**Who needs it**
- A rental firm that lends small six-axis industrial robot arms to workshops for machine tending and handling. Borrowers are often new to robots, so overruns and rough cleaning are normal.
- Middle price: cost matters, but a unit out of service costs the firm more.

**What it must do**
- Carry 7 kg, gripper included, with its centre up to 100 mm ahead of the tool face and 50 mm off the last axis.
- Reach 913 mm from the base axis to the wrist centre.
- Turn at least ±150° at the base. Roll the forearm at least ±170°, even with the elbow folded.
- Speed: at least 220°/s on the first three axes and 400°/s on the wrist axes.
- Repeat within ±0.05 mm.

**What it must fit**
- Floor pedestals with four M10 threads on a 165 mm square, and two 8 mm pins 88 mm ahead of its centre, 116 mm apart.
- Tools to ISO 9409-1-31.5-4-M5.
- Machine doors: the last 250 mm before the tool face must pass a 150 mm wide slot.
- A separate control cabinet on single-phase 220 V, 1,500 W.

**Hard use**
- IP65.
- No loose cables outside. Gripper signals and air are available on the forearm.
- After a full-speed overrun of the base, shoulder or elbow, work resumes once a small part is changed.
- Motors can be changed on site with hand tools.
- Two people can lift it: 50 kg at most.

**Volume and maker**
- 1,000 a year.
- The maker is a machine shop that assembles automation equipment. It cannot heat-treat aluminium, and its boring heads stop at about 100 mm.

## Design

**What the arm has to hold**

1. **Reach sets the links.** The shoulder lies 40 mm ahead of the base axis and the upper arm is 440 mm long. The wrist centre is 430 mm along the forearm and 50 mm above the elbow axis: 40 + 440 + √(430² + 50²) = 913 mm.

2. **The stretched arm sizes the shoulder.** At worst the wrist tilts until the load's centre is 0.873 + 0.187 = 1.060 m out: 7 × 9.81 × 1.060 = 73 N m. The links add about 93 N m, with estimated masses taken near mid-length, so J2 holds about 166 N m. The same sum at the elbow gives 64 N m. The wrist load is 7 × 9.81 × √(0.18² + 0.05²) = 12.8 N m, or about 13.5 with the wrist's own weight.

3. **Drives follow from torque and speed.** Strain-wave reducers suit the repeatability target, since they have almost no backlash. At 70% efficiency:
   - J1: 750 W, ratio 100. It works against inertia, not weight. Its 350 N m peak turns about 13 kg m² up to 300°/s in 0.2 s.
   - J2: 750 W, ratio 101: 2.39 × 101 × 0.7 = 169 N m against 166. The brake holds 3.2 × 101 = 323 N m.
   - J3: 400 W, ratio 96: 85 N m, rated at 80, against 64.
   - J4 and J5: 100 W, ratios 75 and 76.5: about 17 N m against 13.5.
   - J6: 100 W, ratio 47. Its reducer carries 7 N m in a steady run, against 3.4.
   - The highest motor speed is J5's: 450 / 6 × 76.5 = 5,740 rpm, under the motors' 6,000.

**Where the motors go, so that the cables can pass**

4. **J1's motor stands beside the axis.** On the axis it would block the hollow centre that the harness needs. A 5M belt drives a hollow reducer instead. A tube that turns with the turret, 27 mm inside at its tip, shields the 22 mm bundle from the fast shaft.

5. **The shoulder is a fork with a second bearing.** A one-sided shoulder is simpler, but J1's whole 350 N m would tilt one reducer bearing. Two bearings 95.5 mm apart turn that into 350 / 0.0955 = 3.7 kN on each. One cheek is separate, because the arm has to slide sideways onto the drive.

6. **J2's motor lies on its axis, J3's does not.** The hollow J2 sleeve has a 104 mm bore round a 70 mm brake. That leaves 17 mm for the harness and saves a belt. At J3 a 56 mm brake in a 69 mm bore would leave 6.5 mm, while the wrist's lines stacked two deep need 8.5 mm. J3's motor therefore lies across the upper arm and drives by belt.

7. **The forearm is offset by 50 mm.** The upper arm has a scoop in which the folded forearm can roll. Without the offset that scoop would cut 48 mm deeper (50 × cos 15°), into the space of the J3 motor and the harness.

8. **The wrist motors lie across the forearm.** A braked 100 W motor is 90 mm long without its shaft, and only 80 mm separate J5 from the tool face. Two belts run under the side covers, and mitre gears turn J6's drive through the corner. J6 then turns with J5, and the controller has to compensate.

9. **J4 relies on its reducer's bearing.** A second bearing would lengthen the elbow. Size 20 is chosen for tilt: an estimated 175 N m in work against 187 allowed.

**What gives way in an overrun**

10. **J1 meets a soft steel finger.** Peak torque presses it with 350 / 0.103 = 3.4 kN, or 3,400 × 19 / (15 × 12.7² / 6) = 160 MPa in its narrow part, so it stays straight. An overrun brings about 220 J. The root yields at 15 × 18² / 4 × 355 = 430 N m and absorbs this in about 30° of bend. Two screws release the finger.

11. **J2 and J3 meet polyurethane pads,** two each, replaced after a full-speed overrun. J3's are 20 mm high, because their travel limits the tilt on J4's bearing. J3 ends its fold 8° before the angle that the scoop is cut for, and an 18 mm spacer lifts its front pad to suit. At the scoop's full angle a rolled forearm's cover would touch the upper arm after 0.4 to 1°, before the pad stops it. With the shorter fold it has at least 8.4° and needs 7.9°: 2° to reach the pad, 3.9° for 10 mm of squeeze at 148 mm, and 2° for casting errors and the forearm's spring.

**Making 1,000 a year**

- **Nine structural pieces:** A356 sand castings. Cores give the closed, hollow shapes that milling from solid would waste metal on, and patterns suit this volume. They ask for 1.5° of draft and 2 mm of stock on machined faces. The foundry supplies them in T6.
- **Large seats:** the 122 and 126 mm seats at J2 exceed the boring heads and are milled to a 0.07 mm zone. So is the turret's 115 mm seat for the J1 reducer, to 0.1 mm. The support sleeve floats 0.5 mm in its cheek, so the bearing centres it before its screws are tightened.
- **Covers:** moulded PC-ABS, 2.4 to 2.7 mm thick, with 5° of draft.
- **Motor plates:** laser-cut steel with slots that tension the belts.
- **J3's pad spacer:** milled from 6061.
- **Round metal parts:** turned. The sleeves, cross shaft and tool flange are C45; the pulleys on the hollow shafts, the adapter, carrier and seal ring are 6061.
- **Sealing:** lip seals at the joints. Sponge gaskets, 2 mm thick, are squeezed to 1.3 mm against solid stops.
- **Bought:** motors, reducers, belts, stock pulleys, mitre gears, bearings, seals, pads and connectors.

**Harness**

- Loose, fine-stranded cores in braid take twist better than a stiff jacketed cable.
- Three clamps, two ties and two grommets separate the moving loops. J2's loop lies under the near turret cover, and J4's twist has 450 mm of free length from the elbow's tie to the forearm's grommet.

**Order of assembly**

1. Fit the J1 reducer to the turret, set both on the base, then add J1's motor and belt.
2. Load J2's motor, adapter and reducer into the arm. Slide the arm onto the drive cheek, then add the support cheek and sleeve.
3. Add the elbow in the same way. Draw J3's leads into the arm, plug in its motor outside, then fit motor and belt.
4. Build forearm and wrist on the bench and bolt them to the elbow. Add J4's motor.
5. Thread the rest of the harness, clamp it, and close plates and covers.
6. Align the zero notches and calibrate.

**Service**

- Two jacking threads draw the J2 sleeve. The motor, 106.5 mm across its corners, then passes the 110 mm bearing.
- A joint loses its brake with its motor or belt, and the arm can then fall or swing. Before any such work the gripper must come off.
- For work on J2 the upper arm is first laid 100° back. For J3 the forearm is folded down in front of an upright upper arm. The joint's brake is then released, so that it settles on its stop pad, and weight holds it there: the forearm's centre hangs about 200 × cos 67° + 50 × sin 67° = 124 mm ahead of J3.
- If the motor is dead, two people let the joint down by hand, with at most 93 / 0.44 = 211 N at the elbow. If the brake is stuck, the arm is propped where it stands.
- J1's motor comes out from below, so the arm must leave its pedestal. It is laid on its side on a soft mat with J1 at zero. The base's lug and the upper arm's cover, 111 and 110 mm out, then both rest, and J1 can't swing.
- The harness must be drawn back to change J1's or J4's belt.

**Check against the brief**

- Payload and offset: to be tested. Every axis holds them by calculation, but J2 has only about 2% in hand when fully stretched, and that rests on estimated masses and efficiency. J4's bearing has about 7% in hand against tilt. Both sums must be repeated with weighed links and the reducer maker's efficiency before release; if they fall short, J2 needs a higher ratio or J4 a larger bearing.
- Reach: met, 913 mm.
- Base turn: met, ±170°, or ±150° with the longer stop below.
- Forearm roll: met, ±190°, with the elbow folded too. There a cover would touch the scoop an estimated 8.4 to 9° beyond J3's limit, and casting errors and spring take 2°.
- Speeds: met by ratio, at least 255°/s and 450°/s.
- Repeatability: to be tested.
- Pedestal and tool face: met. The foot has four 11 mm holes on a 165 mm square and two 8 mm pin holes 88 mm ahead, 116 mm apart; the flange has four M5 on a 31.5 mm circle, a 40 mm pilot and a 20 mm recess.
- Door slot: met, 2 × (46 + 1.3 + 17.5) = 130 mm.
- Supply: to be tested. The 200 V motors suit a 220 V supply, but the cabinet is not designed here and 1,500 W is an estimate. The drives' draw over a work cycle has to be worked out with it.
- IP65: to be tested.
- Inside cables, signals and air: met. The 7 mm power line bends to about 19 mm at J2, so its life is to be tested; if it fails, the line must be laid in a wider bend.
- Overrun: missed at J1 and J2, and to be tested at J3. J1's stop may send 176 J / 0.122 rad / 0.0955 m = 15 kN on average through the shoulder bearings, and more at the peak. The J2 sleeve's 12 screws hold 7.2 kN by friction, so it may need centring again, and the support cheek's joint may shift too. J1's stop must give over 27° instead of 7°, at the cost of 20° of turn each way: 176 / 0.471 / 0.0955 = 3.9 kN on average. The peak may still pass the 4.8 kN that 8 screws would hold, hence the 12. At the finger's tip 27° is 0.471 × 103 = 49 mm, more than the finger's whole 32 mm, so a stop of another shape has to be worked out. It must stand J1's peak of 350 N m and then yield at about 220 / 0.471 = 467 N m. J2's pad has to stop 128 J within 7.5 mm: 128 / 0.0075 = 17 kN on average. About half of it reaches the J2 sleeve, again more than 7.2 kN, so J2 needs a stop with more travel or a sleeve that holds more. J4 to J6 have software limits only.
- Motor change: to be tested, with the arm rested as described under Service; J1's is the awkward one.
- Mass: to be weighed. 38 kg is specified and the estimated links add up to 41 kg, both under 50.
- Middle price: not costed.
- Volume: the processes suit 1,000 a year; output is to be proved.

**J1's and J2's stops: still to be worked out**

The model that follows has the short finger and lacks J1's longer stop and the change at J2. This holds up release, because borrowers will overrun it.

design.py (build123d, millimetres) builds the pieces and their assembly, and ends with product, the parts list, where each made piece names the folder of its shop programs. Its other words: bodies: what moves as one, the first standing still; joins: how the copies of a body hold; joints: a tree, each at 0 in the pose drawn; couples: gears, screws, belts and cables; cables: drawn only; order: each copy with the way it comes from, and how far; show: about six seconds of the product at work; stands: false if it is held, hung or bolted down; mounted: what a wall, door or bench holds; yearly: how many are made in a year; spec: the ratings, loads, sizes and flows of such a product; drives: what moves each axis; tools: tool points with their payload; tolerances: datums, sizes and fits that matter, by piece. Part 1 of 5:

FILE: design.py
"""Six-axis industrial arm: 7 kg payload, 913 mm reach."""

import math
from bisect import bisect
from functools import cache
from itertools import accumulate
from typing import NamedTuple

from build123d import *


X, Y, Z = Vector(1, 0, 0), Vector(0, 1, 0), Vector(0, 0, 1)

# ---------------------------------------------------------------- Axes
J2_X, J2_Z = 40, 375  # shoulder, from the middle of the foot
ARM_LENGTH = 440  # J2 to J3
J4_Z = 50  # the forearm's axis passes above the elbow
J5_X = 430  # elbow to wrist centre
FLANGE_X = 80  # wrist centre to tool face
ARM_LEAN, FOREARM_RISE = 24, 18
J1_RANGE, J4_RANGE, J5_RANGE, J6_RANGE = 170, 190, 120, 360
J2_BACK, J2_FORWARD = 100, 135  # from upright
J3_UP, J3_DOWN = 200, 67  # from square to the upper arm

# Base and turret are drawn in the product's frame; each other link has its own.
ARM = Pos(J2_X, 0, J2_Z) * Rot(0, -ARM_LEAN, 0)  # z runs up the arm
ELBOW = ARM * Pos(0, 0, ARM_LENGTH) * Rot(0, ARM_LEAN - FOREARM_RISE, 0)  # x runs along the forearm
FOREARM = ELBOW * Pos(0, 0, J4_Z)
WRIST = FOREARM * Pos(J5_X, 0, 0)

# ---------------------------------------------------------------- Shop practice
WALL, STOCK, DRAFT, PRINT = 5.5, 2, 1.5, 22  # cast wall, machining stock, degrees, length of a core print
LEAD_IN, PILOT_PLAY, WIDE_PLAY, TIGHT = 0.5, 0.04, 0.06, 0.02  # chamfer; on diameter: play of a pilot, of a large one, and interference of a press fit
PITCH, FINE = {3: 0.5, 4: 0.7, 5: 0.8, 6: 1, 8: 1.25, 10: 1.5}, 1  # coarse threads; the fittings' fine one
CLEARANCE, WIDE_HOLE = {3: 3.4, 4: 4.5, 5: 5.5, 6: 6.6, 8: 9, 10: 11}, {3: 3.6, 4: 5}
DRILL_POINT = 140


# ---------------------------------------------------------------- Outlines and bodies
def tangents(circles):
    """For each circle (x, y, radius), the direction square to the string that runs on to the next one."""
    pairs = zip(circles, [*circles[1:], circles[0]])
    return [math.atan2(y1 - y0, x1 - x0) - math.acos((r0 - r1) / math.hypot(x1 - x0, y1 - y0)) for (x0, y0, r0), (x1, y1, r1) in pairs]


def outline(circles, grow=0):
    """The face inside a string laid anticlockwise round circles (x, y, radius); a negative radius is a hollow corner."""
    angles, arcs = tangents(circles), []
    for (x, y, r), start, end in zip(circles, [angles[-1], *angles], angles):
        sweep = (end - start) % math.tau - (math.tau if r < 0 else 0)
        arcs.append([Vector(x + (r + grow) * math.cos(a), y + (r + grow) * math.sin(a)) for a in (start, start + sweep / 2, end)])
    runs = [(Edge.make_three_point_arc(*arc), Edge.make_line(arc[2], following[0])) for arc, following in zip(arcs, [*arcs[1:], arcs[0]])]
    return Face(Wire([edge for run in runs for edge in run]))


def oblong(x0, x1, y0, y1, r):
    """The corner circles of a rounded rectangle."""
    return (x0 + r, y0 + r, r), (x1 - r, y0 + r, r), (x1 - r, y1 - r, r), (x0 + r, y1 - r, r)


def slab(circles, y0, y1, grow=0, taper=0, edge=0, on=Plane.XZ):
    """A side outline (x, z) carried from y0 to y1, narrowing by taper; edge rounds its far rim. With another plane, y counts against that plane's normal."""
    near, way = on.offset(-y0) * outline(circles, grow), on.z_dir * math.copysign(1, y0 - y1)
    with BuildPart() as part:
        extrude(near if near.normal_at().dot(way) > 0 else -near, abs(y1 - y0), taper=taper)
        if edge:
            fillet(part.edges().group_by(Axis(on.origin, way))[-1], edge)
    return part.part


def drafted(circles, half, grow=0, edge=0, on=Plane.XZ):
    """An outline on the parting plane, drawn both ways with the foundry's draft."""
    return slab(circles, 0, half, grow, DRAFT, edge, on) + slab(circles, 0, -half, grow, DRAFT, edge, on)


def rod(start, way, d, length):
    return Solid.make_cylinder(d / 2, length, Plane(origin=start, z_dir=way))


def barrel(x, z, r, y0, y1):
    """A cylinder across the robot."""
    return rod((x, min(y0, y1), z), Y, 2 * r, abs(y1 - y0))


def turned(profile, on=Plane.XY):
    """A body of revolution about the plane's normal, through (diameter, height) corners."""
    return Solid.revolve(Face(Wire.make_polygon([on.from_local_coords((d / 2, 0, z)) for d, z in profile])), 360, Axis(on.origin, on.z_dir))


def section(x, low, high, half, n, n_high, mid, lean):
    """A full oval across X: low to high along Y, half each way along Z, widest at mid. n: 2 an ellipse, 6 nearly square. It leans in from the parting, Z = 0."""
    fine = []
    for k in range(401):
        c, s = math.cos(k * math.pi / 400), math.sin(k * math.pi / 400) * (k < 400)
        reach, power = (high - mid, n_high) if c > 0 else (mid - low, n)
        rise = half * s ** (2 / power)
        fine.append(Vector(x, mid + (reach - lean * rise) * math.copysign(abs(c) ** (2 / power), c), rise))
    run = [0, *accumulate((b - a).length for a, b in zip(fine, fine[1:]))]
    spots = [(bisect(run, s := run[-1] * k / 16) - 1, s) for k in range(1, 16)]
    points = [fine[0], *(fine[i] + (fine[i + 1] - fine[i]) * ((s - run[i]) / (run[i + 1] - run[i])) for i, s in spots), fine[-1]]
    ways = [Vector(0, -lean, way).normalized() * (run[-1] / 16) for way in (1, -1)]
    upper = Edge.make_spline(points, ways, parameters=list(range(17)), scale=False)
    return Wire([upper, upper.mirror(Plane.XY)])


def even(rows, count=16):
    """Rows at even steps, on curves that pass through the given ones and never overshoot them."""
    steps = [math.hypot(b[0] - a[0], max(abs(v - u) for u, v in zip(a[1:4], b[1:4]))) for a, b in zip(rows, rows[1:])]
    rates = [[(v - u) / h for u, v in zip(a, b)] for a, b, h in zip(rows, rows[1:], steps)]
    slopes = [rates[0], *([2 * p * q / (p + q) if p * q > 0 else 0 for p, q in zip(a, b)] for a, b in zip(rates, rates[1:])), rates[-1]]
    out = []
    for i in range(count):
        s, k = i * sum(steps) / (count - 1), 0
        while k < len(steps) - 1 and s > steps[k]:
            s, k = s - steps[k], k + 1
        t, h = s / steps[k], steps[k]
        out.append([(1 + 2 * t) * (1 - t) ** 2 * a + t * (1 - t) ** 2 * h * p + t * t * (3 - 2 * t) * b + t * t * (t - 1) * h * q for a, b, p, q in zip(rows[k], rows[k + 1], slopes[k], slopes[k + 1])])
    return out


def sculpted(rows, on, wall=0, mid=None, draft=DRAFT):
    """A smooth body along the plane's X through rows (x, low, high, half, n), parted on that plane; a sixth size is the high side's own n. With wall: the room inside it."""
    rows = even([(x, low + wall, high - wall, half - wall, n[0], n[-1]) for x, low, high, half, *n in rows])
    lean = lambda n: math.tan(math.radians(draft)) * min(n - 2, 1)  # a round section has its own draft
    return Solid.make_loft([on * section(*row, (row[1] + row[2]) / 2 if mid is None else mid, lean(row[4])) for row in rows])


UPRIGHT_PARTED_Y = Plane(origin=(0, 0, 0), x_dir=Z, z_dir=Y)  # rows run up z; low and high are x
UPRIGHT_PARTED_X = Plane(origin=(0, 0, 0), x_dir=Z, z_dir=-X)  # rows run up z; low and high are y
FRONT = Plane(origin=(0, 0, 0), x_dir=-Y, z_dir=-X)  # outlines (-y, z) for slabs along x
PLAN = Plane(origin=(0, 0, 0), x_dir=X, z_dir=-Z)  # outlines (x, -y) for slabs along z


def facing(at, way):
    """The plane through a point that looks along an axis."""
    return Plane(origin=at, x_dir=Y if abs(way.X) > 0.5 else X, z_dir=way)


def up(height):
    return Pos(0, 0, height)


def ring(at, way, circle, count, start=None):
    """Points on a bolt circle; unless told otherwise they straddle the plane's axes."""
    angles = [math.radians((180 / count if start is None else start) + k * 360 / count) for k in range(count)]
    return [facing(at, way).from_local_coords((circle / 2 * math.cos(a), circle / 2 * math.sin(a))) for a in angles]


def on_side(y, spots):
    return [Vector(x, y, z) for x, z, *_ in spots]


def polar(x, z, r, angle):
    """A point of a side view; the angle counts from straight up, forward."""
    return x + r * math.sin(math.radians(angle)), z + r * math.cos(math.radians(angle))


# ---------------------------------------------------------------- Machined features
class Holes(NamedTuple):
    """Like holes: their mouths, the way out, the screw's or pin's size, depth, and "clear", "wide" for a piece that floats, "tap", "ream", or "press" for a pin that is tight."""
    points: list
    way: Vector
    size: float
    depth: float
    kind: str
    fine: bool = False

    @property
    def pitch(self):
        return FINE if self.fine else PITCH.get(self.size, 0)

    @property
    def drill(self):
        return {"clear": CLEARANCE.get(self.size), "wide": WIDE_HOLE.get(self.size), "tap": round(self.size - self.pitch, 1)}.get(self.kind, self.size - 0.2)

    @property
    def d(self):
        return {"clear": self.drill, "wide": self.drill, "press": self.size - TIGHT}.get(self.kind, self.size)

    @property
    def drilled(self):
        """How deep the drill's full diameter goes."""
        return self.depth + (2 * self.pitch if self.kind == "tap" else 1)

    @property
    def tip(self):
        return self.drilled + self.drill / 2 / math.tan(math.radians(DRILL_POINT / 2))

    def cutters(self):
        step = [(self.drill, -self.depth), (self.d, -self.depth)] if self.d > self.drill else []
        return [turned([(0, -self.tip), (self.drill, -self.drilled), *step, (self.d, 0), (0, 0)], facing(p, self.way)) for p in self.points]


class Bore(NamedTuple):
    """Round seats with a flat floor; one that fits has a lead-in chamfer."""
    points: list
    way: Vector
    d: float
    depth: float
    lead: float = 0

    def cutters(self):
        mouth = [(self.d, -self.lead), (self.d + 2 * self.lead, 0)] if self.lead else [(self.d, 0)]
        return [turned([(0, -self.depth), (self.d, -self.depth), *mouth, (0, 0)], facing(p, self.way)) for p in self.points]


class Spigot(NamedTuple):
    """A chamfered pilot that is left standing on its shoulder, which is cleared out to a diameter."""
    shoulder: Vector
    way: Vector
    d: float
    height: float
    cleared: float

    def cutters(self):
        top = self.height + 3 * STOCK
        profile = [(self.d, 0), (self.cleared, 0), (self.cleared, top), (0, top), (0, self.height), (self.d - 2 * LEAD_IN, self.height), (self.d, self.height - LEAD_IN)]
        return [turned(profile, facing(self.shoulder, self.way))]


class Pocket(NamedTuple):
    """An outline on the plane of its mouth, sunk to a depth."""
    circles: list
    plane: Plane
    depth: float

    def cutters(self):
        return [slab(self.circles, 0, self.depth, on=self.plane)]


class DowelSlot(NamedTuple):
    """A slot of a dowel's width that points at the piece's other locator, so that the dowel only clocks it."""
    at: Vector
    way: Vector
    locator: Vector
    d: float
    depth: float

    @property
    def ends(self):
        return [self.at + (self.at - self.locator).normalized() * side for side in (-1, 1)]

    @property
    def start(self):
        return Holes([self.at], self.way, round(0.7 * self.d), self.depth, "clear")

    @property
    def pocket(self):
        plane = facing(self.at, self.way)
        return Pocket([(p.X, p.Y, self.d / 2) for p in map(plane.to_local_coords, self.ends)], plane, self.depth)

    def cutters(self):
        return self.start.cutters() + self.pocket.cutters()


MARK_WIDTH, MARK_DEPTH = 3, 1.5


class Mark(NamedTuple):
    """A notch that runs out over an edge. Each joint has one on either side of its seam, and stands at zero when a 3 mm gauge enters both"""
    start: Vector
    way: Vector
    run: Vector

    def cutters(self):
        with BuildPart() as notch:
            with BuildSketch(Plane(origin=self.start + self.run / 2, x_dir=self.run, z_dir=self.way)):
                SlotCenterToCenter(self.run.length, MARK_WIDTH)
            extrude(amount=MARK_DEPTH, both=True)
        return [notch.part]


def cut(*features):
    """Takes machined features out of the part being built."""
    add([cutter for feature in features for cutter in feature.cutters()], mode=Mode.SUBTRACT)


def face_off(at, way):
    """Takes away all that stands beyond a machined face."""
    add(rod(at, way, 1200, 100), mode=Mode.SUBTRACT)


# ================================================================ Bought drives
class Reducer(NamedTuple):
    """A strain-wave unit with crossed-roller bearing. z runs from the back of its flange to its output face."""
    size: int
    d: float
    flange: float
    length: float
    out_d: float
    flange_circle: float
    out_circle: float
    screw: int
    screws: int
    thread: float
    back_d: float
    back: float
    front_d: float
    front: float
    shaft_d: float
    hollow_d: float
    tube_circle: float


SIZE_32 = Reducer(32, 142, 24, 42, 110, 132, 100, 5, 12, 10, 115, 4, 80, 5, 45, 36, 56)
SIZE_25 = Reducer(25, 110, 18, 33, 85, 102, 77, 4, 12, 10, 90, 4, 60, 4, 38, 29, 0)
SIZE_20 = Reducer(20, 90, 16, 29, 70, 84, 62, 3, 16, 8, 74, 3, 50, 3, 25, 19, 35)
SIZE_17 = Reducer(17, 80, 14, 27, 60, 74, 54, 3, 12, 8, 64, 3, 42, 3, 25, 0, 0)
SIZE_14 = Reducer(14, 70, 14, 19, 52, 64, 46, 3, 8, 7.5, 36, 4, 22, 2, 12, 0, 0)
RUN = 0.1  # running gap on diameter inside a bought unit
TUBE_SCREWS, PULLEY_SCREWS = 4, 4
TUBE_REGISTER = (5, 1.5)  # the recess that centres a cable tube: so much wider than the hollow shaft, and so deep
TOOL_DOWEL = (3, 8)


class Motor(NamedTuple):
    """An AC servo with brake and encoder. Its face is z = 0, its shaft points to +z, its plugs to +x."""
    frame: float
    flange: float
    pilot: float
    circle: float
    screw: int
    screws: int
    shaft_d: float
    shaft: float
    shoulder: float
    stator: float
    rotor_d: float
    brake_d: float
    brake: float
    encoder_d: float
    encoder: float
    power_plug: tuple
    encoder_plug: tuple


# Catalogue flanges; the shafts are ordered short, with a tapped end, as robot makers buy them.
W750 = Motor(80, 8, 70, 90, 6, 4, 19, 26, 6.5, 58, 44, 70, 38, 54, 27, (16, 14), (12, 11))
W400 = Motor(60, 7, 50, 70, 5, 4, 14, 14, 5.5, 62, 30, 56, 32, 48, 24, (16, 14), (12, 11))
W100 = Motor(40, 5, 30, 46, 4, 2, 8, 13.5, 3.5, 44, 18, 38, 26, 36, 20, (10, 7), (9, 6))
MOTOR_PILOT, PLUG = 2.5, 8  # height of the pilot; how far the plugs stand out
KEY = {19: 6, 14: 5, 8: 2}  # DIN 6885 keys by shaft
END_SCREW = {19: (6, 22, 2), 14: (5, 18, 2), 8: (3, 12, 1)}  # thread in the shaft's end, and its washer's diameter and thickness
END_THREAD = 12


class Pulley(NamedTuple):
    """An HTD pulley; a stock one has a bore, a hub, two flanges and a recess for its end washer."""
    teeth: int
    pitch: float
    width: float
    bore: float = 0
    hub: float = 0
    flange: float = 0
    recess: float = 0

    @property
    def pitch_d(self):
        return self.teeth * self.pitch / math.pi

    @property
    def d(self):
        return self.pitch_d - HTD[self.pitch].cord * 2

    @property
    def length(self):
        return self.hub + self.width + 2 * self.flange

    @property
    def middle(self):
        return self.hub + self.flange + self.width / 2


class Tooth(NamedTuple):
    cord: float
    groove: float
    depth: float
    back: float
    tip: float


HTD = {5: Tooth(0.57, 3.1, 2.15, 1.7, 0.45), 3: Tooth(0.38, 1.8, 1.3, 1.2, 0.3)}
J1_DRIVER, J1_DRIVEN = Pulley(32, 5, 16, 19, 3.5, 1.5, 2.5), Pulley(40, 5, 17)
J3_DRIVER, J3_DRIVEN = Pulley(30, 5, 10.5, 14, 0, 1, 3.5), Pulley(36, 5, 11)
SMALL_DRIVER, J4_DRIVEN, J5_DRIVEN = Pulley(24, 3, 7.5, 8, 3.5, 1, 2.5), Pulley(36, 3, 8), Pulley(36, 3, 7.5, 8, 0, 1, 2.5)
J6_DRIVEN = SMALL_DRIVER._replace(teeth=22)


class Belt(NamedTuple):
    driver: Pulley
    driven: Pulley
    length: float
    width: float

    @property
    def centres(self):
        free = self.length - (self.driver.teeth + self.driven.teeth) * self.driver.pitch / 2
        return (free + math.sqrt(free**2 - 2 * (self.driven.pitch_d - self.driver.pitch_d) ** 2)) / 4


J1_BELT, J3_BELT = Belt(J1_DRIVER, J1_DRIVEN, 350, 15), Belt(J3_DRIVER, J3_DRIVEN, 560, 9)
J4_BELT, J5_BELT, J6_BELT = Belt(SMALL_DRIVER, J4_DRIVEN, 192, 6), Belt(SMALL_DRIVER, J5_DRIVEN, 330, 6), Belt(SMALL_DRIVER, J6_DRIVEN, 447, 6)
MITRE_TEETH, MITRE_FACE, MITRE_BACK, MITRE_HUB = 24, 5, 22, 18  # module 1; the back face lies 22 from the apex
MITRE_SHIM = (8, 14, 0.5)  # DIN 988 shims behind each gear, picked from 0.1 to 1 for 0.05 to 0.1 of backlash
MITRE_SHOULDER = MITRE_BACK + MITRE_SHIM[2]
ORIGIN = Vector(0, 0, 0)


def flexspline_d(unit):
    return round(unit.size * 2.54, 1)


def race(unit, play):
    """The 90 degree track of the crossed rollers, up the output's rim."""
    middle, half = unit.flange / 2 + 1.5, 1.5
    return [(unit.out_d + play, middle - half), (unit.out_d + 2 * half + play, middle), (unit.out_d + play, middle + half)]


@cache
def make_reducer_housing(unit):
    """Flange with the bearing's outer ring, back cover, and the flexspline's thin hat."""
    hat, bore, rim, pilot = flexspline_d(unit), unit.shaft_d + RUN, unit.out_d + RUN, unit.back_d - PILOT_PLAY
    with BuildPart() as part:
        add(turned([(bore, -unit.back), (pilot - 1, -unit.back), (pilot, 0.5 - unit.back), (pilot, 0), (unit.d - PILOT_PLAY, 0), (unit.d - PILOT_PLAY, unit.flange),
                    (rim, unit.flange), *race(unit, RUN)[::-1], (rim, 2), (hat, 2), (hat, unit.length - 4), (hat - 1.6, unit.length - 4), (hat - 1.6, 0), (bore, 0)]))
        add([rod(p, Z, CLEARANCE[unit.screw], unit.flange) for p in ring(ORIGIN, Z, unit.flange_circle, unit.screws)], mode=Mode.SUBTRACT)
        if unit.tube_circle:
            add([rod(p, -Z, 3, unit.back) for p in ring(ORIGIN, Z, unit.tube_circle, TUBE_SCREWS)], mode=Mode.SUBTRACT)
            add(rod(Z * -unit.back, Z, unit.shaft_d + TUBE_REGISTER[0], TUBE_REGISTER[1]), mode=Mode.SUBTRACT)
    return part.part


@cache
def make_reducer_output(unit, dowel=0):
    """The bearing's inner ring, the circular spline and the front cover; it may have a hole for a dowel."""
    hat, bore, top, pilot = flexspline_d(unit), unit.shaft_d + RUN, unit.length, unit.front_d - PILOT_PLAY
    mesh, rim = top - 4 - unit.size / 2.5, unit.out_d - PILOT_PLAY
    with BuildPart() as part:
        add(turned([(hat + 2, 2.5), (rim, 2.5), *race(unit, -PILOT_PLAY), (rim, top - 0.5), (rim - 1, top), (pilot, top), (pilot, top + unit.front - 0.5), (pilot - 1, top + unit.front),
                    (bore, top + unit.front), (bore, top - 3), (hat + RUN, top - 3), (hat + RUN, mesh), (hat + 2, mesh)]))
        add([rod(p, -Z, unit.screw, unit.thread) for p in ring(Z * top, Z, unit.out_circle, unit.screws)], mode=Mode.SUBTRACT)
        if dowel:
            add(rod((unit.out_circle / 2, 0, top), -Z, dowel + PILOT_PLAY, unit.thread), mode=Mode.SUBTRACT)
    return part.part


def keyed_end(d, shoulder, length, way=1):
    """A shaft's end with its key, from a shoulder at that height."""
    with BuildPart() as part:
        add(turned([(0, 0), (d - 0.02, 0), (d - 0.02, length - 0.5), (d - 1, length), (0, length)], facing(Z * shoulder, Z * way)))
        with Locations((d / 2 - KEY[d] * 0.1, 0, shoulder + way * length / 2)):
            Box(KEY[d], KEY[d], length - 1.5)
    return part.part


def keyed_bore(d, z0, z1):
    with BuildPart() as part:
        add(rod(Z * z0, Z, d, z1 - z0))
        with Locations((d / 2 - KEY[d] * 0.05, 0, (z0 + z1) / 2)):
            Box(KEY[d], KEY[d], z1 - z0)
    return part.part


def wave_generator(unit, z0, z1, bore):
    """The input shaft from z0 to z1, with the oval cam and its thin bearing drawn round"""
    cam, top = flexspline_d(unit) - 1.6 - RUN, unit.length - 4.5
    low = top - unit.size / 2.5
    return turned([(bore, z0), (unit.shaft_d, z0), (unit.shaft_d, low + 2), (cam - 10, low + 2), (cam - 10, low), (cam, low), (cam, top), (cam - 10, top), (cam - 10, top - 2),
                   (unit.shaft_d, top - 2), (unit.shaft_d, z1 - 0.5), (unit.shaft_d - 1, z1), (bore, z1)])


def pulley_holes(unit, z):
    return ring(Z * z, Z, (unit.shaft_d + unit.hollow_d) / 2, PULLEY_SCREWS)


@cache
def make_hollow_input(unit, stub):
    """A hollow wave generator whose shaft stands out of the output face for a pulley."""
    with BuildPart() as part:
        add(wave_generator(unit, 0.5 - unit.back, unit.length + stub, unit.hollow_d))
        add([rod(p, -Z, 3, 8) for p in pulley_holes(unit, unit.length + stub)], mode=Mode.SUBTRACT)
    return part.part


def make_j4_input():
    """A hollow wave generator with two flats for its pulley's set screws."""
    end = SIZE_20.length + J4_STUB
    with BuildPart() as part:
        add(wave_generator(SIZE_20, 0.5 - SIZE_20.back, end, SIZE_20.hollow_d))
        with Locations(Z * (end - J4_SET_Z)):
            with PolarLocations(SIZE_20.shaft_d / 2, 2, -90, 180):
                Box(2 * FLAT_DEPTH, SIZE_20.hollow_d, FLAT_WIDTH, mode=Mode.SUBTRACT)
    return part.part


def make_j2_input():
    """A wave generator with a keyed bore for the motor's shaft."""
    back, seat = J2_MOTOR_Y + W750.shoulder - J2_GEAR_Y, J2_WASHER_Y - J2_GEAR_Y
    with BuildPart() as part:
        add(wave_generator(SIZE_32, back, SIZE_32.length + SIZE_32.front, 0))
        add([keyed_bore(W750.shaft_d, back, seat), rod(Z * seat, Z, SIZE_32.hollow_d, SIZE_32.length)], mode=Mode.SUBTRACT)
    return part.part


def make_j5_input():
    """A solid wave generator with a keyed end at the back."""
    shoulder, length = FORE_Y - J5_PULLEY_Y, J5_DRIVEN.length - J5_DRIVEN.recess - 0.5
    with BuildPart() as part:
        add(wave_generator(SIZE_17, shoulder, SIZE_17.length + SIZE_17.front, 0))
        add(keyed_end(J5_DRIVEN.bore, shoulder, length, -1))
        add(rod(Z * (shoulder - length), Z, 3, END_THREAD), mode=Mode.SUBTRACT)
    return part.part


def make_j6_input():
    """A solid wave generator whose shaft reaches back to the mitre gear."""
    shoulder = MITRE_SHOULDER - J6_GEAR_X
    with BuildPart() as part:
        add(wave_generator(SIZE_14, shoulder, SIZE_14.length + SIZE_14.front - 0.5, 0))
        add(rod(Z * shoulder, -Z, GEAR_BORE - 0.02, GEAR_SEAT + MITRE_SHIM[2]))
        add(up(-J6_GEAR_X) * MESHED * gear_flat(), mode=Mode.SUBTRACT)
    return part.part


def motor_holes(motor, z=0):
    return ring(Z * z, Z, motor.circle, motor.screws, 45)


@cache
def make_stator(motor):
    half, relief = motor.frame / 2, 2 * motor.screw + 1
    with BuildPart() as part:
        add(slab(oblong(-half, half, -half, half, motor.frame / 10), 0, motor.stator, on=Plane.XY))
        add(rod(ORIGIN, Z, motor.pilot - PILOT_PLAY, MOTOR_PILOT))
        # Corner reliefs for the screws and the key
        with BuildSketch(Plane.XY.offset(-motor.flange)):
            with PolarLocations(motor.circle / 2 + relief, 4, 45):
                SlotCenterToCenter(2 * relief, relief)
        extrude(amount=-motor.stator, mode=Mode.SUBTRACT)
        add([rod(p, -Z, CLEARANCE[motor.screw], motor.flange) for p in motor_holes(motor)], mode=Mode.SUBTRACT)
        add([rod(Z * MOTOR_PILOT, -Z, motor.shaft_d + 4 + RUN, motor.stator + MOTOR_PILOT), rod(Z * -7, -Z, motor.rotor_d + 1, motor.stator - 11)], mode=Mode.SUBTRACT)
    return part.part


def plug_at(motor, encoder):
    """The middle of the power and brake plug, or of the encoder's."""
    d, z = (motor.encoder_d, motor.brake + motor.encoder / 2) if encoder else (motor.brake_d, motor.brake / 2)
    return Vector(d / 2 + PLUG / 2, 0, -motor.stator - z)


@cache
def make_brake(motor):
    with BuildPart() as part:
        add(rod(Z * -motor.stator, -Z, motor.brake_d, motor.brake))
        with Locations(plug_at(motor, False) - X * 2):
            Box(PLUG + 4, *motor.power_plug)
        add([rod(Z * -motor.stator, -Z, motor.shaft_d + 1, motor.brake), rod(Z * (-motor.stator - 5), -Z, motor.brake_d - 12, 4)], mode=Mode.SUBTRACT)
    return part.part


@cache
def make_encoder(motor):
    start = -motor.stator - motor.brake
    with BuildPart() as part:
        add(rod(Z * start, -Z, motor.encoder_d, motor.encoder))
        fillet(part.edges().sort_by(Axis.Z)[0], 3)
        with Locations(plug_at(motor, True) - X * 2):
            Box(PLUG + 4, *motor.encoder_plug)
        add(rod(Z * start, -Z, motor.encoder_d - 5, motor.encoder - 7), mode=Mode.SUBTRACT)
    return part.part


@cache
def make_rotor(motor):
    """Shaft with key, magnet drum, brake disc and code disc."""
    journal, tail, code = motor.shaft_d + 4, -motor.stator, -motor.stator - motor.brake - 6
    with BuildPart() as part:
        add(turned([(0, motor.shoulder), (journal, motor.shoulder), (journal, -7.5), (motor.rotor_d, -7.5), (motor.rotor_d, tail + 4.5), (journal, tail + 4.5), (journal, tail + 0.5),
                    (motor.shaft_d, tail + 0.5), (motor.shaft_d, tail - 5.3), (motor.brake_d - 14, tail - 5.3), (motor.brake_d - 14, tail - 8.7), (motor.shaft_d, tail - 8.7),
                    (motor.shaft_d, code), (motor.encoder_d - 10, code), (motor.encoder_d - 10, code - 1.5), (0, code - 1.5)]))
        add(keyed_end(motor.shaft_d, motor.shoulder, motor.shaft - motor.shoulder))
        add(rod(Z * motor.shaft, -Z, END_SCREW[motor.shaft_d][0], END_THREAD), mode=Mode.SUBTRACT)
    return part.part


def toothed(pulley):
    """The section of a pulley's rim."""
    tooth = HTD[pulley.pitch]
    with BuildSketch() as rim:
        Circle(pulley.d / 2)
        with PolarLocations(pulley.d / 2, pulley.teeth):
            SlotOverall(2 * tooth.depth, tooth.groove, mode=Mode.SUBTRACT)
        fillet([corner for corner in rim.vertices() if Vector(corner).length > pulley.d / 2 - 0.01], tooth.tip)
    return rim.sketch


@cache
def make_stock_pulley(pulley):
    rim = pulley.d + 2 * HTD[pulley.pitch].back + 1
    with BuildPart() as part:
        extrude(Plane.XY.offset(pulley.hub + pulley.flange) * toothed(pulley), pulley.width)
        add([rod(Z * z, Z, rim, pulley.flange) for z in (pulley.hub, pulley.length - pulley.flange)])
        if pulley.hub:
            add(rod(ORIGIN, Z, pulley.bore * 1.7, pulley.hub))
        add([keyed_bore(pulley.bore, 0, pulley.length), rod(Z * pulley.length, -Z, END_SCREW[pulley.bore][1] + 2, pulley.recess)], mode=Mode.SUBTRACT)
    return part.part


def make_belt(belt):
    """The driver lies at the origin, the driven pulley along +x. Teeth are drawn on the free runs only"""
    tooth, circles = HTD[belt.driver.pitch], [(0, 0, belt.driver.d / 2), (belt.centres, 0, belt.driven.d / 2)]
    inside, clear = outline(circles), 2.6 * belt.driver.pitch
    runs = [(run, int((run.length - 2 * clear) / belt.driver.pitch)) for run in inside.edges().filter_by(GeomType.LINE)]
    spots = [run.position_at(0.5 + (k - count / 2) * belt.driver.pitch / run.length) for run, count in runs for k in range(count + 1)]
    with BuildPart() as part:
        with BuildSketch():
            with Locations(spots):
                Circle(tooth.groove / 2)
            add(inside, mode=Mode.INTERSECT)
            add(outline(circles, tooth.back) - inside)
        extrude(amount=belt.width / 2, both=True)
    return part.part


GEAR_BORE, GEAR_SEAT, GEAR_SCREW_Z, FLAT_DEPTH, FLAT_WIDTH = 8, 11, 18.5, 0.5, 4
MESHED = Rot(0, 0, 180 / MITRE_TEETH)


def gear_flat():
    """What a shaft loses where a mitre gear's set screw bears."""
    return Solid.make_box(2, GEAR_BORE, FLAT_WIDTH).moved(Pos(GEAR_BORE / 2 - FLAT_DEPTH, -GEAR_BORE / 2, GEAR_SCREW_Z - FLAT_WIDTH / 2))


@cache
def make_mitre_gear():
    """A stock straight mitre gear, module 1, with its apex at the origin and its hub up +z."""
    pitch_r, slant = MITRE_TEETH / 2, math.sqrt(0.5)
    toe = 1 - MITRE_FACE * slant / pitch_r
    heel = lambda up, side: Vector(pitch_r + up * slant, side, pitch_r - up * slant)
    flank = [(-1.6, 0.95), (-0.7, 0.9), (0, 0.7), (0.5, 0.51), (1, 0.29)]
    corners = [heel(up, half) for up, half in flank] + [heel(up, -half) for up, half in flank[::-1]]
    tooth = Solid.make_loft([Wire.make_polygon([c * k for c in corners]) for k in (1, toe)], ruled=True)
    root = heel(-1.25, 0)
    with BuildPart() as part:
        add(turned([(GEAR_BORE, root.Z * toe + 1), (2 * root.X * toe - 2, root.Z * toe + 1), (2 * root.X * toe, root.Z * toe), (2 * root.X, root.Z), (MITRE_HUB, root.Z + root.X - MITRE_HUB / 2),
                    (MITRE_HUB, MITRE_BACK), (GEAR_BORE, MITRE_BACK)]))
        add([tooth.rotate(Axis.Z, k * 360 / MITRE_TEETH) for k in range(MITRE_TEETH)])
        add(rod(Z * GEAR_SCREW_Z, X, 3, MITRE_HUB), mode=Mode.SUBTRACT)
    return part.part


# ================================================================ Standard parts
CAP_HEAD = {3: (5.5, 2.5), 4: (7, 3), 5: (8.5, 4), 6: (10, 5), 10: (16, 8)}  # ISO 4762: head, key
BUTTON_KEY, SUNK_HEAD = {3: 2, 4: 2.5, 5: 3, 10: 6}, 2.24  # the keys of ISO 7380 and ISO 10642; the latter's head, in diameters
WASHER = {3: (3.2, 7, 0.5), 4: (4.3, 9, 0.8), 5: (5.3, 10, 1), 8: (8.4, 16, 1.6)}  # ISO 7089


@cache
def make_screw(standard, d, length):
    """ISO 4762 cap screw, ISO 7380 button screw, ISO 10642 countersunk screw or ISO 4026 set screw."""
    tip, (head, key) = [(0, -length), (0.77 * d, -length), (d, 0.12 * d - length)], CAP_HEAD[d]
    dome = [(across * d, height * d) for across, height in ((1.9, 0), (1.9, 0.08), (1.72, 0.22), (1.3, 0.43), (0.8, 0.55), (0, 0.55))]
    crown = {"ISO4762": [(d, 0), (head, 0), (head, 0.9 * d), (0.9 * head, d), (0, d)], "ISO7380": [(d, 0), *dome], "ISO10642": [(d, d * (1 - SUNK_HEAD) / 2), (SUNK_HEAD * d, 0), (0, 0)],
             "ISO4026": [(d, 0), (0, 0)]}[standard]
    key = {"ISO4762": key, "ISO4026": d / 2}.get(standard, BUTTON_KEY.get(d))
    with BuildPart() as part:
        add(turned(tip + crown))
        with BuildSketch(Plane.XY.offset(crown[-1][1])):
            RegularPolygon(key / 2, 6, major_radius=False)
        extrude(amount=-d * (0.33 if standard in ("ISO7380", "ISO10642") else 0.52), mode=Mode.SUBTRACT)
    return part.part


@cache
def make_ring(bore, d, height):
    """A washer, spacer or sleeve."""
    with BuildPart() as part:
        with BuildSketch():
            Circle(d / 2)
            if bore:
                Circle(bore / 2, mode=Mode.SUBTRACT)
        extrude(amount=height)
    return part.part


@cache
def make_dowel(d, length):
    with BuildPart() as part:
        Cylinder(d / 2, length, align=(Align.CENTER, Align.CENTER, Align.MIN))
        chamfer(part.edges().filter_by(GeomType.CIRCLE), d / 10)
    return part.part


@cache
def make_lock_nut():
    """ISO 10511 M4."""
    with BuildPart() as part:
        with BuildSketch():
            RegularPolygon(3.5, 6, major_radius=False)
        extrude(amount=3.2)
        add(turned([(0, 3.2), (6.6, 3.2), (5.6, 5), (0, 5)]))
        add(rod(ORIGIN, Z, 4, 5), mode=Mode.SUBTRACT)
    return part.part


def make_cable_tie(circles):
    """A 3.6 wide tie as it lies round a motor and its cables; the lock sits on the longest run."""
    inside = outline(circles)
    run = inside.edges().filter_by(GeomType.LINE).sort_by(SortBy.LENGTH)[-1]
    with BuildPart() as part:
        with BuildSketch():
            add(outline(circles, 1.2))
            with Locations(Plane(origin=run @ 0.5, x_dir=run % 0.5, z_dir=Z).location):
                Rectangle(6, 9)
            add(inside, mode=Mode.SUBTRACT)
        extrude(amount=1.8, both=True)
    return part.part


@cache
def make_bearing_ring(bore, d, width, outer):
    """One ring of a sealed ball bearing; the outer one holds balls and seals."""
    land = bore + (d - bore) * 0.32
    with BuildPart() as part:
        add(turned([(land + RUN, 0), (d - 0.6, 0), (d, 0.3), (d, width - 0.3), (d - 0.6, width), (land + RUN, width)] if outer else [(bore, 0), (land, 0), (land, width), (bore, width)]))
    return part.part


@cache
def make_lip_seal(shaft, d, width):
    """A rotary shaft seal as sold: its lip 0.2 into the shaft, its rubber coat 0.1 into the bore."""
    wall = (d - shaft) / 2
    with BuildPart() as part:
        add(turned([(d + 0.2, 0), (d + 0.2, width), (d - wall * 0.6, width), (d - wall * 0.6, width * 0.3), (shaft + wall * 0.8, width * 0.3), (shaft + wall * 0.7, width * 0.85),
                    (shaft + wall * 0.2, width * 0.85), (shaft - 0.4, width * 0.65), (shaft + wall * 0.3, width * 0.3), (shaft + wall * 0.3, 0)]))
    return part.part


def make_wear_sleeve(seat, d, width):
    """A thin hard track for a lip, 0.08 tight on its seat."""
    return make_ring(seat - 0.08, d, width)


def make_o_ring(bore, cord):
    with BuildPart() as part:
        Torus((bore + cord) / 2, cord / 2)
    return part.part


# ================================================================ Stop pads of J2 and J3
class Pad(NamedTuple):
    """A polyurethane block on a steel plate. Its seat is z = 0, and its length runs across the robot."""
    length: float
    base: float
    top: float
    height: float
    screw: int
    pitch: float


# A link meets its pad 1 degree past the range (2 where J3 folds, so that the rolled extension's corners pass), and the castings stay apart until the pad has given 7.5 at J2, and 8 to 10 at J3.
# The drives' peak torque presses them with about 2 MPa; an overrun at top speed with full load brings 128 J at J2 and 53 J at J3, 5 J a cubic centimetre at most, and the pad is then replaced.
# The J3 pads are higher and softer, since the forearm is stopped through J4's bearing: they take four fifths of the blow, the links' spring the rest, and tilt that bearing with 700 N m at most.
J2_PAD, J3_PAD = Pad(70, 30, 22, 15, 5, 44), Pad(56, 20, 14, 20, 4, 40)
PAD_FLOOR, PAD_BOSS, STOP_PAST = 3, 9.5, 1


@cache
def make_stop_pad(pad):
    with BuildPart() as part:
        with BuildSketch(Plane.XZ):
            Polygon((-pad.base / 2, 0), (pad.base / 2, 0), (pad.top / 2, pad.height), (-pad.top / 2, pad.height), align=None)
        extrude(amount=pad.length / 2, both=True)
        with Locations(Z * pad.height):
            with GridLocations(0, pad.pitch, 1, 2):
                CounterBoreHole(CLEARANCE[pad.screw] / 2, pad.screw + 0.25, pad.height - PAD_FLOOR)
    return part.part


def pad_seat(pad, axis, angle, x, z, tilt):
    """Where a pad lies when the point (x, z) of a link, turned about the axis by the angle, meets it; tilt is the way that it then faces, in the link."""
    return Pos(axis) * Rot(0, angle + math.copysign(STOP_PAST, angle), 0) * Pos(x, 0, z) * Rot(0, tilt, 0) * up(-pad.height)


def pad_land(pad, run_out=0):
    return oblong(-pad.base / 2 - 1.5 - run_out, pad.base / 2 + 1.5, -pad.length / 2 - 2, pad.length / 2 + 2, 3)


def pad_boss(pad, seat, depth=PAD_BOSS, taper=4):
    """The metal under a pad."""
    return seat * slab(pad_land(pad), depth, 0, depth * math.tan(math.radians(taper)), taper, on=Plane.XY)


def pad_room(pad, seat, sunk=0, height=28, taper=22, run_out=4):
    """The flared hollow over a pad's seat, open on one side so that the pattern draws; sunk, it is the wall behind that hollow."""
    return seat * slab(pad_land(pad, run_out), -height, sunk, (height + 1.4 * sunk) * math.tan(math.radians(taper)), taper, on=Plane.XY)


def pad_threads(pad, seat):
    plane = Plane(seat)
    return Holes([plane.from_local_coords((0, k * pad.pitch / 2)) for k in (-1, 1)], plane.z_dir, pad.screw, PAD_BOSS + 2.5 * PITCH[pad.screw], "tap")


# ================================================================ Covers, gaskets and motor plates
class Cover(NamedTuple):
    """A moulded tray on z = 0: outline, height, edge radius, wall, screw, gasket width, and screw places (x, y, the way out through the rim)."""
    circles: tuple
    height: float
    edge: float
    wall: float
    screw: int
    land: float
    spots: tuple


COVER_DRAFT, SCREW_FLOOR = 5, 3.5
GASKET, GASKET_GAP = 2, 1.3  # soft closed-cell sponge as cut, and squeezed 35% (40 kPa) when the screws have closed on solid pads or faces


def notch(spot, r):
    """An outline from a screw out through the rim."""
    x, y, angle = spot
    return [(x, y, r), (*polar(x, y, 18, angle), r)]


def corner_r(cover):
    """Where two walls meet, the inside corner is rounded with half the wall."""
    return cover.wall / 2


def recess_r(cover):
    """The recess' flat floor takes the whole bearing face of the screw's head."""
    return CAP_HEAD[cover.screw][0] / 2 + corner_r(cover) - 0.25


def pad_r(cover):
    return CLEARANCE[cover.screw] / 2 + 1


@cache
def cover_outside(cover):
    with BuildPart() as part:
        add(slab(cover.circles, 0, -cover.height, taper=COVER_DRAFT, edge=cover.edge, on=Plane.XY))
        for spot in cover.spots:
            add(slab(notch(spot, recess_r(cover)), -cover.height - 2, -SCREW_FLOOR, cover.height * math.tan(math.radians(3)), 3, corner_r(cover), Plane.XY), mode=Mode.SUBTRACT)
        # Pads under the screws set the gasket's squeeze.
        add([turned([(0, -GASKET_GAP), (2 * pad_r(cover) - 0.1, -GASKET_GAP), (2 * pad_r(cover), 0), (0, 0)], Plane.XY.move(Pos(x, y))) for x, y, _ in cover.spots])
    return part.part


@cache
def cover_room(cover):
    """The hollow; it starts under the rim, in the mould's core."""
    under, lean = 2, math.tan(math.radians(COVER_DRAFT))
    with BuildPart() as part:
        add(slab(cover.circles, under, cover.wall - cover.height, under * lean - cover.wall, COVER_DRAFT, cover.edge - cover.wall, on=Plane.XY))
        add([slab(notch(spot, recess_r(cover) + cover.wall - 0.5), -cover.height - 2, under + 1, cover.height * math.tan(math.radians(3)), 3, on=Plane.XY) for spot in cover.spots], mode=Mode.SUBTRACT)
        fillet([edge for edge in part.edges(Select.NEW) if edge.center().Z > 0], corner_r(cover))
    return part.part


def cover_pins(cover):
    """The screw holes, tapered for their core pins."""
    d = CLEARANCE[cover.screw]
    return [turned([(0, -GASKET_GAP), (d, -GASKET_GAP), (d + 0.15, SCREW_FLOOR), (0, SCREW_FLOOR)], Plane.XY.move(Pos(x, y))) for x, y, _ in cover.spots]


@cache
def make_cover(cover):
    with BuildPart() as part:
        add(cover_outside(cover))
        add([cover_room(cover), *cover_pins(cover)], mode=Mode.SUBTRACT)
    return part.part


def other_hand(cover):
    return cover._replace(circles=tuple((x, -y, r) for x, y, r in cover.circles[::-1]), spots=tuple((x, -y, 180 - a) for x, y, a in cover.spots))


@cache
def make_cover_gasket(cover):
    """A frame that bends in round each pad, so that the screws lie outside the seal."""
    with BuildPart() as part:
        with BuildSketch():
            add(outline(cover.circles))
            add(outline(cover.circles, -cover.land), mode=Mode.SUBTRACT)
            add([outline(notch(spot, pad_r(cover) + 3.3)) for spot in cover.spots])
            add(outline(cover.circles), mode=Mode.INTERSECT)
            add([outline(notch(spot, pad_r(cover) + 0.15)) for spot in cover.spots], mode=Mode.SUBTRACT)
        extrude(amount=GASKET)
    return part.part


GASKET_STEP = 3.5


def gasket_step(opening, plane):
    """The rebate round an opening; its plate is screwed metal to metal outside it."""
    return Pocket([(x, y, r + GASKET_STEP) for x, y, r in opening], plane, GASKET_GAP)


def make_plate_gasket(opening):
    with BuildPart() as part:
        with BuildSketch():
            add(outline(opening, GASKET_STEP - 0.3))
            add(outline(opening), mode=Mode.SUBTRACT)
        extrude(amount=GASKET)
    return part.part


class Plate(NamedTuple):
    """A motor's sliding plate. The motor seats on z = 0, and the belt runs along +x."""
    motor: Motor
    thickness: float
    circles: tuple
    slots: tuple
    screw: int


SLOT_TRAVEL = 4
J1_PLATE = Plate(W750, 6, oblong(-44, 44, -57, 57, 8), tuple((x, y) for x in (-24, 24) for y in (-49.5, 49.5)), 5)
J3_PLATE = Plate(W400, 5, ((-15, -15, 18), (8, -33, 9), (41, -34, 8), (41, 34, 8), (8, 33, 9), (-15, 15, 18)), tuple((x, y) for x in (10, 38) for y in (-36, 36)), 4)
SMALL_PLATE = Plate(W100, 4, oblong(-22, 22, -32, 32, 5), tuple((x, y) for x in (-12, 12) for y in (-26.5, 26.5)), 3)


def plate_threads(plate):
    return Holes(ring(Z * plate.thickness, Z, plate.motor.circle, 4), Z, plate.motor.screw, plate.thickness + 2 * PITCH[plate.motor.screw], "tap")


@cache
def make_motor_plate(plate):
    with BuildPart() as part:
        with BuildSketch():
            add(outline(plate.circles))
            Circle(plate.motor.pilot / 2 + 0.1, mode=Mode.SUBTRACT)
            with Locations(*plate.slots):
                SlotCenterToCenter(SLOT_TRAVEL, CLEARANCE[plate.screw], mode=Mode.SUBTRACT)
        extrude(amount=plate.thickness)
        cut(plate_threads(plate))
    return part.part


def slot_points(plate, place, z):
    return [place.from_local_coords((x, y, z)) for x, y in plate.slots]


# ================================================================ Base
BASE_R, BASE_TOP, BASE_WALL = 100, 186, 6
BOX_BACK, BOX_Y, BOX_TOP = -158, 70, 181
FOOT, FOOT_TOP, FOOT_R, FOOT_PATTERN, FOOT_SEAT = 101, 17, 24, 165, 13
LUG, LUG_Y = oblong(-31, 31, 153, 179, 8), 111
J1_OUT_Z, DECK = 174, 9  # the reducer's output face, and the deck under it
FEED_RIB = 18  # under the top, from the far lug to the deck; the lug's riser feeds the deck through it
J1_GEAR_Z = J1_OUT_Z + SIZE_32.length
J1_SEAL, SPIGOT_HEIGHT = (170, 186, 8), 10
J1_TRACK = (J1_SEAL[0] - 0.6, J1_SEAL[0], SPIGOT_HEIGHT - LEAD_IN)  # the lip runs on a hard wear sleeve
# The turret's lug meets the J1 stop, a soft steel finger, 1 degree past the range. Peak torque (3.4 kN) leaves it straight. An overrun at top speed with full load brings 220 J with the rotor's:
# the finger's root yields at 430 N m and takes them in 30 degrees of bend, which is 7 degrees of J1 at 17 to 24 kN, 15 kN on each screw. It is then replaced. Its shape
J1_STOP_Z, J1_STOP_HEIGHT, J1_STOP_SCREW, J1_STOP_EAR = 185, 15, 10, 14
FINGER_TIP, FINGER_WAIST, FINGER_ROOT = (-103, 6), (-118, 6), (-135, 9)  # x, and half the width
J1_STOP_SPOTS = [(BOX_BACK + J1_STOP_EAR, y) for y in (-36, 36)]
J1_STOP_HALF = [(*J1_STOP_SPOTS[0], J1_STOP_EAR), *((x - max(r, 0), r - half, r) for (x, half), r in ((FINGER_ROOT, -6), (FINGER_WAIST, -20), (FINGER_TIP, 2)))]
J1_STOP = (*J1_STOP_HALF, *((x, -y, r) for x, y, r in J1_STOP_HALF[::-1]))
J1_STOP_PAD = oblong(BOX_BACK - STOCK - 1.5, BOX_BACK + 2 * J1_STOP_EAR + STOCK, BOX_TOP - 10, J1_STOP_Z + STOCK + 1.5, 3)
J1_MOTOR = Plane(origin=(-J1_BELT.centres, 0, 131), x_dir=X, z_dir=Z)
J1_BELT_Z = J1_MOTOR.origin.Z + W750.shoulder + J1_DRIVER.middle
J1_STUB = 24
SHELF_Z = J1_MOTOR.origin.Z + J1_PLATE.thickness
FLOOR_RECESS, FLOOR_RIM, BOTTOM_PLATE = 6, 18, 2
FLOOR_POCKET = ((0, 0, 91), (-70, 78, -12), (-142, 54, 12), (-142, -54, 12), (-70, -78, -12))
FLOOR_OPENING = ((0, 0, 78), (-62, 75, -16), (-130, 51, 8), (-130, -51, 8), (-62, -75, -16))
FLOOR_SCREWS = (*(polar(0, 0, 85.5, 90 + a) for a in (-115, -58, 0, 58, 115)), (-147, 44), (-147, -44))
REAR_OPENING, REAR_PLATE, REAR_THICKNESS = oblong(-50, 50, 26, 154, 8), oblong(-63, 63, 13, 167, 8), 3  # the whole rear face
REAR_SCREWS = tuple((y, z) for y in (-57.5, 57.5) for z in (24, 90, 156))
BASE_CLAMP, CLAMP_SHELF, CLAMP_PITCH = (65, 112), 5, 62  # the harness is clamped under a shelf before it turns up into J1
FOOT_SPOTS = [(x * FOOT_PATTERN / 2, y * FOOT_PATTERN / 2) for x in (-1, 1) for y in (-1, 1)]

BASE_FLOOR_POCKET = Pocket(FLOOR_POCKET, facing(ORIGIN, -Z), FLOOR_RECESS)
BASE_FLOOR_THREADS = Holes([Vector(x, y, FLOOR_RECESS) for x, y in FLOOR_SCREWS], -Z, 4, 7.5, "tap")
BASE_FLOOR_STEP = gasket_step(FLOOR_OPENING, facing(Z * FLOOR_RECESS, -Z))
BASE_CLAMP_THREADS = Holes([Vector(BASE_CLAMP[0], k * CLAMP_PITCH / 2, BASE_CLAMP[1]) for k in (-1, 1)], -Z, 4, CLAMP_SHELF + 2 * PITCH[4], "tap")
BASE_BOLT_HOLES = Holes([Vector(x, y, 0) for x, y in FOOT_SPOTS], -Z, 10, FOOT_TOP, "clear")
BASE_DOWEL_HOLES = Holes([Vector(88, y, 0) for y in (-58, 58)], -Z, 8, 8, "ream")
BASE_BOLT_SEATS = Bore([Vector(x, y, FOOT_TOP + 1) for x, y in FOOT_SPOTS], Z, 22, FOOT_TOP + 1 - FOOT_SEAT)  # for ISO 7089 M10 washers
BASE_SPIGOT = Spigot(Z * BASE_TOP, Z, J1_TRACK[0], SPIGOT_HEIGHT, 222)
BASE_MARK = Mark(Vector(BASE_R + 3, 0, BASE_TOP), Z, X * 10)
BASE_GEAR_SEAT = Bore([Z * BASE_TOP], Z, SIZE_32.out_d + 6, BASE_TOP - J1_OUT_Z)
BASE_GEAR_PILOT = Bore([Z * J1_OUT_Z], Z, SIZE_32.front_d, DECK + 3, LEAD_IN)
BASE_GEAR_HOLES = Holes(ring(Z * J1_OUT_Z, Z, SIZE_32.out_circle, SIZE_32.screws), Z, SIZE_32.screw, DECK + STOCK, "clear")
BASE_DECK_FACE = Bore([Z * (J1_OUT_Z - DECK - 4)], -Z, SIZE_32.out_circle + 12, 4)
BASE_SHELF_FACE = Pocket(oblong(J1_MOTOR.origin.X - 52.5, J1_MOTOR.origin.X + 58, -58.5, 58.5, 31.5), facing(Z * (SHELF_Z - 4), -Z), 4)
BASE_SHELF_THREADS = Holes(slot_points(J1_PLATE, J1_MOTOR, J1_PLATE.thickness), -Z, J1_PLATE.screw, 11, "tap")
BASE_STOP_SEAT = Pocket(oblong(BOX_BACK - 8, BOX_BACK + 2 * J1_STOP_EAR + 6, -BOX_Y, BOX_Y, 1), facing(Z * (J1_STOP_Z + 4), Z), 4)
BASE_STOP_THREADS = Holes([Vector(x, y, J1_STOP_Z) for x, y in J1_STOP_SPOTS], Z, J1_STOP_SCREW, 22.5, "tap")
J1_STOP_HOLES = Holes([Vector(x, y, J1_STOP_HEIGHT) for x, y in J1_STOP_SPOTS], Z, J1_STOP_SCREW, J1_STOP_HEIGHT, "clear")
BASE_REAR_THREADS = Holes([Vector(BOX_BACK, y, z) for y, z in REAR_SCREWS], -X, 4, 8.5, "tap")
BASE_REAR_STEP = gasket_step(REAR_OPENING, FRONT.offset(-BOX_BACK))
BASE_LUG_THREADS = [Holes([Vector(x, side * LUG_Y, 166) for x in (-16, 16)], Y * side, 6, 10, "tap") for side in (-1, 1)]

@cache
def base_outside():
    with BuildPart() as part:
        seat = J1_SEAL[0] + 2 * STOCK
        add(turned([(0, -15), (2 * BASE_R, -15), (2 * BASE_R, BASE_TOP + 1), (seat, BASE_TOP + 5), (seat, BASE_TOP + 20), (0, BASE_TOP + 20)]))
        add(drafted(oblong(BOX_BACK - 2 * STOCK, 0, -20, BOX_TOP, 8), BOX_Y, edge=5))
        add(drafted(oblong(-FOOT - 2, FOOT + 2, -20, FOOT_TOP, 3), FOOT) & slab(oblong(-FOOT - 4, FOOT + 4, -FOOT - 1, FOOT + 1, FOOT_R), -20, 30, on=PLAN))
        add(drafted(LUG, LUG_Y, edge=4))
        # Block for the zero mark at the front, pad of the J1 stop at the rear
        add(drafted(oblong(BASE_R - 10, BASE_R + 8, BASE_TOP - 20, BASE_TOP + STOCK, 4), 9, edge=2))
        add(drafted(J1_STOP_PAD, J1_STOP_SPOTS[1][1] + J1_STOP_EAR + STOCK))
        add(drafted(oblong(-200, 200, -4.7, BASE_TOP + SPIGOT_HEIGHT + 4, 5), LUG_Y + 5), mode=Mode.INTERSECT)
    return part.part


@cache
def base_core():
    inside, under, top = 2 * (BASE_R - BASE_WALL), J1_OUT_Z - DECK - STOCK, BASE_TOP + SPIGOT_HEIGHT + PRINT
    with BuildPart() as part:
        add(turned([(0, FLOOR_RIM), (inside - 8, FLOOR_RIM), (inside, FLOOR_RIM + 4), (inside, BASE_TOP - 10), (inside - 8, BASE_TOP - 6), (134, BASE_TOP - 7), (126, under + 6), (120, under),
                    (76, under), (76, J1_OUT_Z + STOCK), (112, J1_OUT_Z + STOCK), (112, BASE_TOP - 1), (148, BASE_TOP - 1), (148, top), (0, top)]))
        for side in (-1, 1):
            add(slab(oblong(BOX_BACK + 8, -64, FLOOR_RIM + 0.5, BOX_TOP - 7, 5), 0, side * (BOX_Y - BASE_WALL), edge=4))
        add([slab(FLOOR_OPENING, 0, FLOOR_RIM + 3, on=PLAN), slab(FLOOR_POCKET, -PRINT, FLOOR_RECESS - STOCK, -STOCK, on=PLAN)])
        add(slab(REAR_OPENING, BOX_BACK + 12, BOX_BACK - PRINT, on=FRONT))
        add(slab(oblong(-FEED_RIB / 2, FEED_RIB / 2, under + 1, BASE_TOP - 2, 3), BASE_GEAR_SEAT.d / 2, BASE_R), mode=Mode.SUBTRACT)
        # Shelves for the motor plate, and bosses that keep the stop's threads blind
        for side in (-1, 1):
            add(slab(oblong(J1_MOTOR.origin.X - 30, J1_MOTOR.origin.X + 30, SHELF_Z - STOCK, SHELF_Z + 9, 3), side * 85, side * 43), mode=Mode.SUBTRACT)
        add([slab(notch((x, y, -90), J1_STOP_SCREW + 1), J1_STOP_Z - BASE_STOP_THREADS.tip - 3, J1_STOP_Z, on=PLAN) for x, y in J1_STOP_SPOTS], mode=Mode.SUBTRACT)
        # The harness clamp's shelf, and bosses that keep the connector plate's threads blind
        add(slab(oblong(BASE_CLAMP[0] - CLAMP_WIDTH / 2, BASE_R + 5, -BASE_R, BASE_R, 4), BASE_CLAMP[1], BASE_CLAMP[1] + CLAMP_SHELF, on=PLAN), mode=Mode.SUBTRACT)
        add([slab(notch((y, z, math.copysign(90, y)), 6), BOX_BACK, BOX_BACK + 13, on=FRONT) for y, z in REAR_SCREWS], mode=Mode.SUBTRACT)
    return part.part


def make_base():
    with BuildPart() as part:
        add(base_outside())
        add(base_core(), mode=Mode.SUBTRACT)
        # Underside
        face_off(ORIGIN, -Z)
        cut(BASE_FLOOR_POCKET, BASE_SHELF_FACE)
        cut(BASE_FLOOR_STEP, BASE_FLOOR_THREADS, BASE_BOLT_HOLES, BASE_DOWEL_HOLES, BASE_SHELF_THREADS, BASE_CLAMP_THREADS)
        # Top: seal track, reducer seat, stop
        cut(BASE_SPIGOT, BASE_GEAR_SEAT, BASE_DECK_FACE, BASE_BOLT_SEATS)
        cut(BASE_GEAR_PILOT, BASE_GEAR_HOLES, BASE_STOP_SEAT, BASE_STOP_THREADS, BASE_MARK)
        # Connector face and lugs
        face_off(X * BOX_BACK, -X)
        cut(BASE_REAR_STEP, BASE_REAR_THREADS, *BASE_LUG_THREADS)
    return part.part


def make_j1_stop():
    """A finger that tapers so that it bends along its length, on a bar with two ears."""
    with BuildPart() as part:
        with BuildSketch():
            add(outline(J1_STOP))
        extrude(amount=J1_STOP_HEIGHT)
        with Locations(J1_STOP_HOLES.points):
            CounterSinkHole(J1_STOP_HOLES.d / 2, SUNK_HEAD * J1_STOP_SCREW / 2, counter_sink_angle=90)
    return part.part


def make_bottom_plate():
    with BuildPart() as part:
        with BuildSketch():
            add(outline(FLOOR_POCKET, -0.5))
            with Locations(*FLOOR_SCREWS):
                Circle(CLEARANCE[4] / 2, mode=Mode.SUBTRACT)
        extrude(amount=BOTTOM_PLATE)
    return part.part


def make_bottom_gasket():
    return make_plate_gasket(FLOOR_OPENING)


# The connector plate is drawn as seen from inside the base: x is the robot's y, y its z, and z = 0 the outer face.
REAR = Plane(origin=(BOX_BACK - REAR_THICKNESS, 0, 0), x_dir=Y, z_dir=X)
SOCKET_AT, SOCKET_CUTOUT, SOCKET_HOLES = (24, 80), (35, 65), (32, 83)  # size 10B bulkhead housing
SOCKET_SPOTS = [(SOCKET_AT[0] + x * SOCKET_HOLES[0] / 2, SOCKET_AT[1] + y * SOCKET_HOLES[1] / 2) for x in (-1, 1) for y in (-1, 1)]
AIR_AT, AIR_D = (34, 142), 10
EARTH_AT, EARTH_SCREW_AT, EARTH_LUG = (12, 143), (-8, 34), (0.8, 16)  # the stud inside, the screw outside; the lug's thickness and length
BOARD_AT, BOARD_SIZE, BOARD_HOLES, BOARD_THICKNESS, STANDOFF = (-25, 116), (40, 56), (32, 48), 1.6, 10
BOARD_SPOTS = [(x * BOARD_HOLES[0] / 2, y * BOARD_HOLES[1] / 2) for x in (-1, 1) for y in (-1, 1)]
STANDOFF_SPOTS = [(BOARD_AT[0] + x, BOARD_AT[1] + y) for x, y in BOARD_SPOTS]
BATTERY_PLUG_AT, LOOM_PLUG_AT = (0, -21), (0, 15)
CELL_AT, CELL_D, CELL_LENGTH, CLIP_BORE = (-30, 55), 14.5, 50, 14
CLIP_AT = (CELL_AT[0] + 15, CELL_AT[1])
# All that is clinched into the plate is closed and is set in sealant, so that no thread or hole lets water in.
CLINCH_HOLE, CLINCH_THREAD, STANDOFF_HOLE, STANDOFF_THREAD, STUD, CLIP_TAB = 5.4, 7, 4.2, 4, (4, 12), 2
CLINCH_SPOTS, STUD_SPOTS = [*SOCKET_SPOTS, EARTH_SCREW_AT], [EARTH_AT, CLIP_AT]
STUD_HEAD, STUD_RIBS = (5.8, 0.6), 2  # the head lies outside and takes the nut's pull; the ribs under it take the nut's torque
CLINCH_SEATS = ((CLINCH_SPOTS, CLINCH_HOLE), (STANDOFF_SPOTS, STANDOFF_HOLE), (STUD_SPOTS, STUD[0]))
CLINCH_BITE = 0.1


def make_connector_plate():
    with BuildPart() as part:
        with BuildSketch():
            add(outline(REAR_PLATE))
            with Locations(SOCKET_AT):
                RectangleRounded(*SOCKET_CUTOUT, 3, mode=Mode.SUBTRACT)
            for spots, d in ((REAR_SCREWS, CLEARANCE[4]), *CLINCH_SEATS, ([AIR_AT], AIR_D + 0.3)):
                with Locations(*spots):
                    Circle(d / 2, mode=Mode.SUBTRACT)
        extrude(amount=REAR_THICKNESS)
    return part.part


def make_connector_gasket():
    return make_plate_gasket(REAR_OPENING)


def make_battery_board():
    with BuildPart() as part:
        with BuildSketch():
            RectangleRounded(*BOARD_SIZE, 2)
            with Locations(*BOARD_SPOTS):
                Circle(1.6, mode=Mode.SUBTRACT)
        extrude(amount=BOARD_THICKNESS)
    return part.part


SOCKET_FLANGE, SOCKET_INSERT = 4, 11
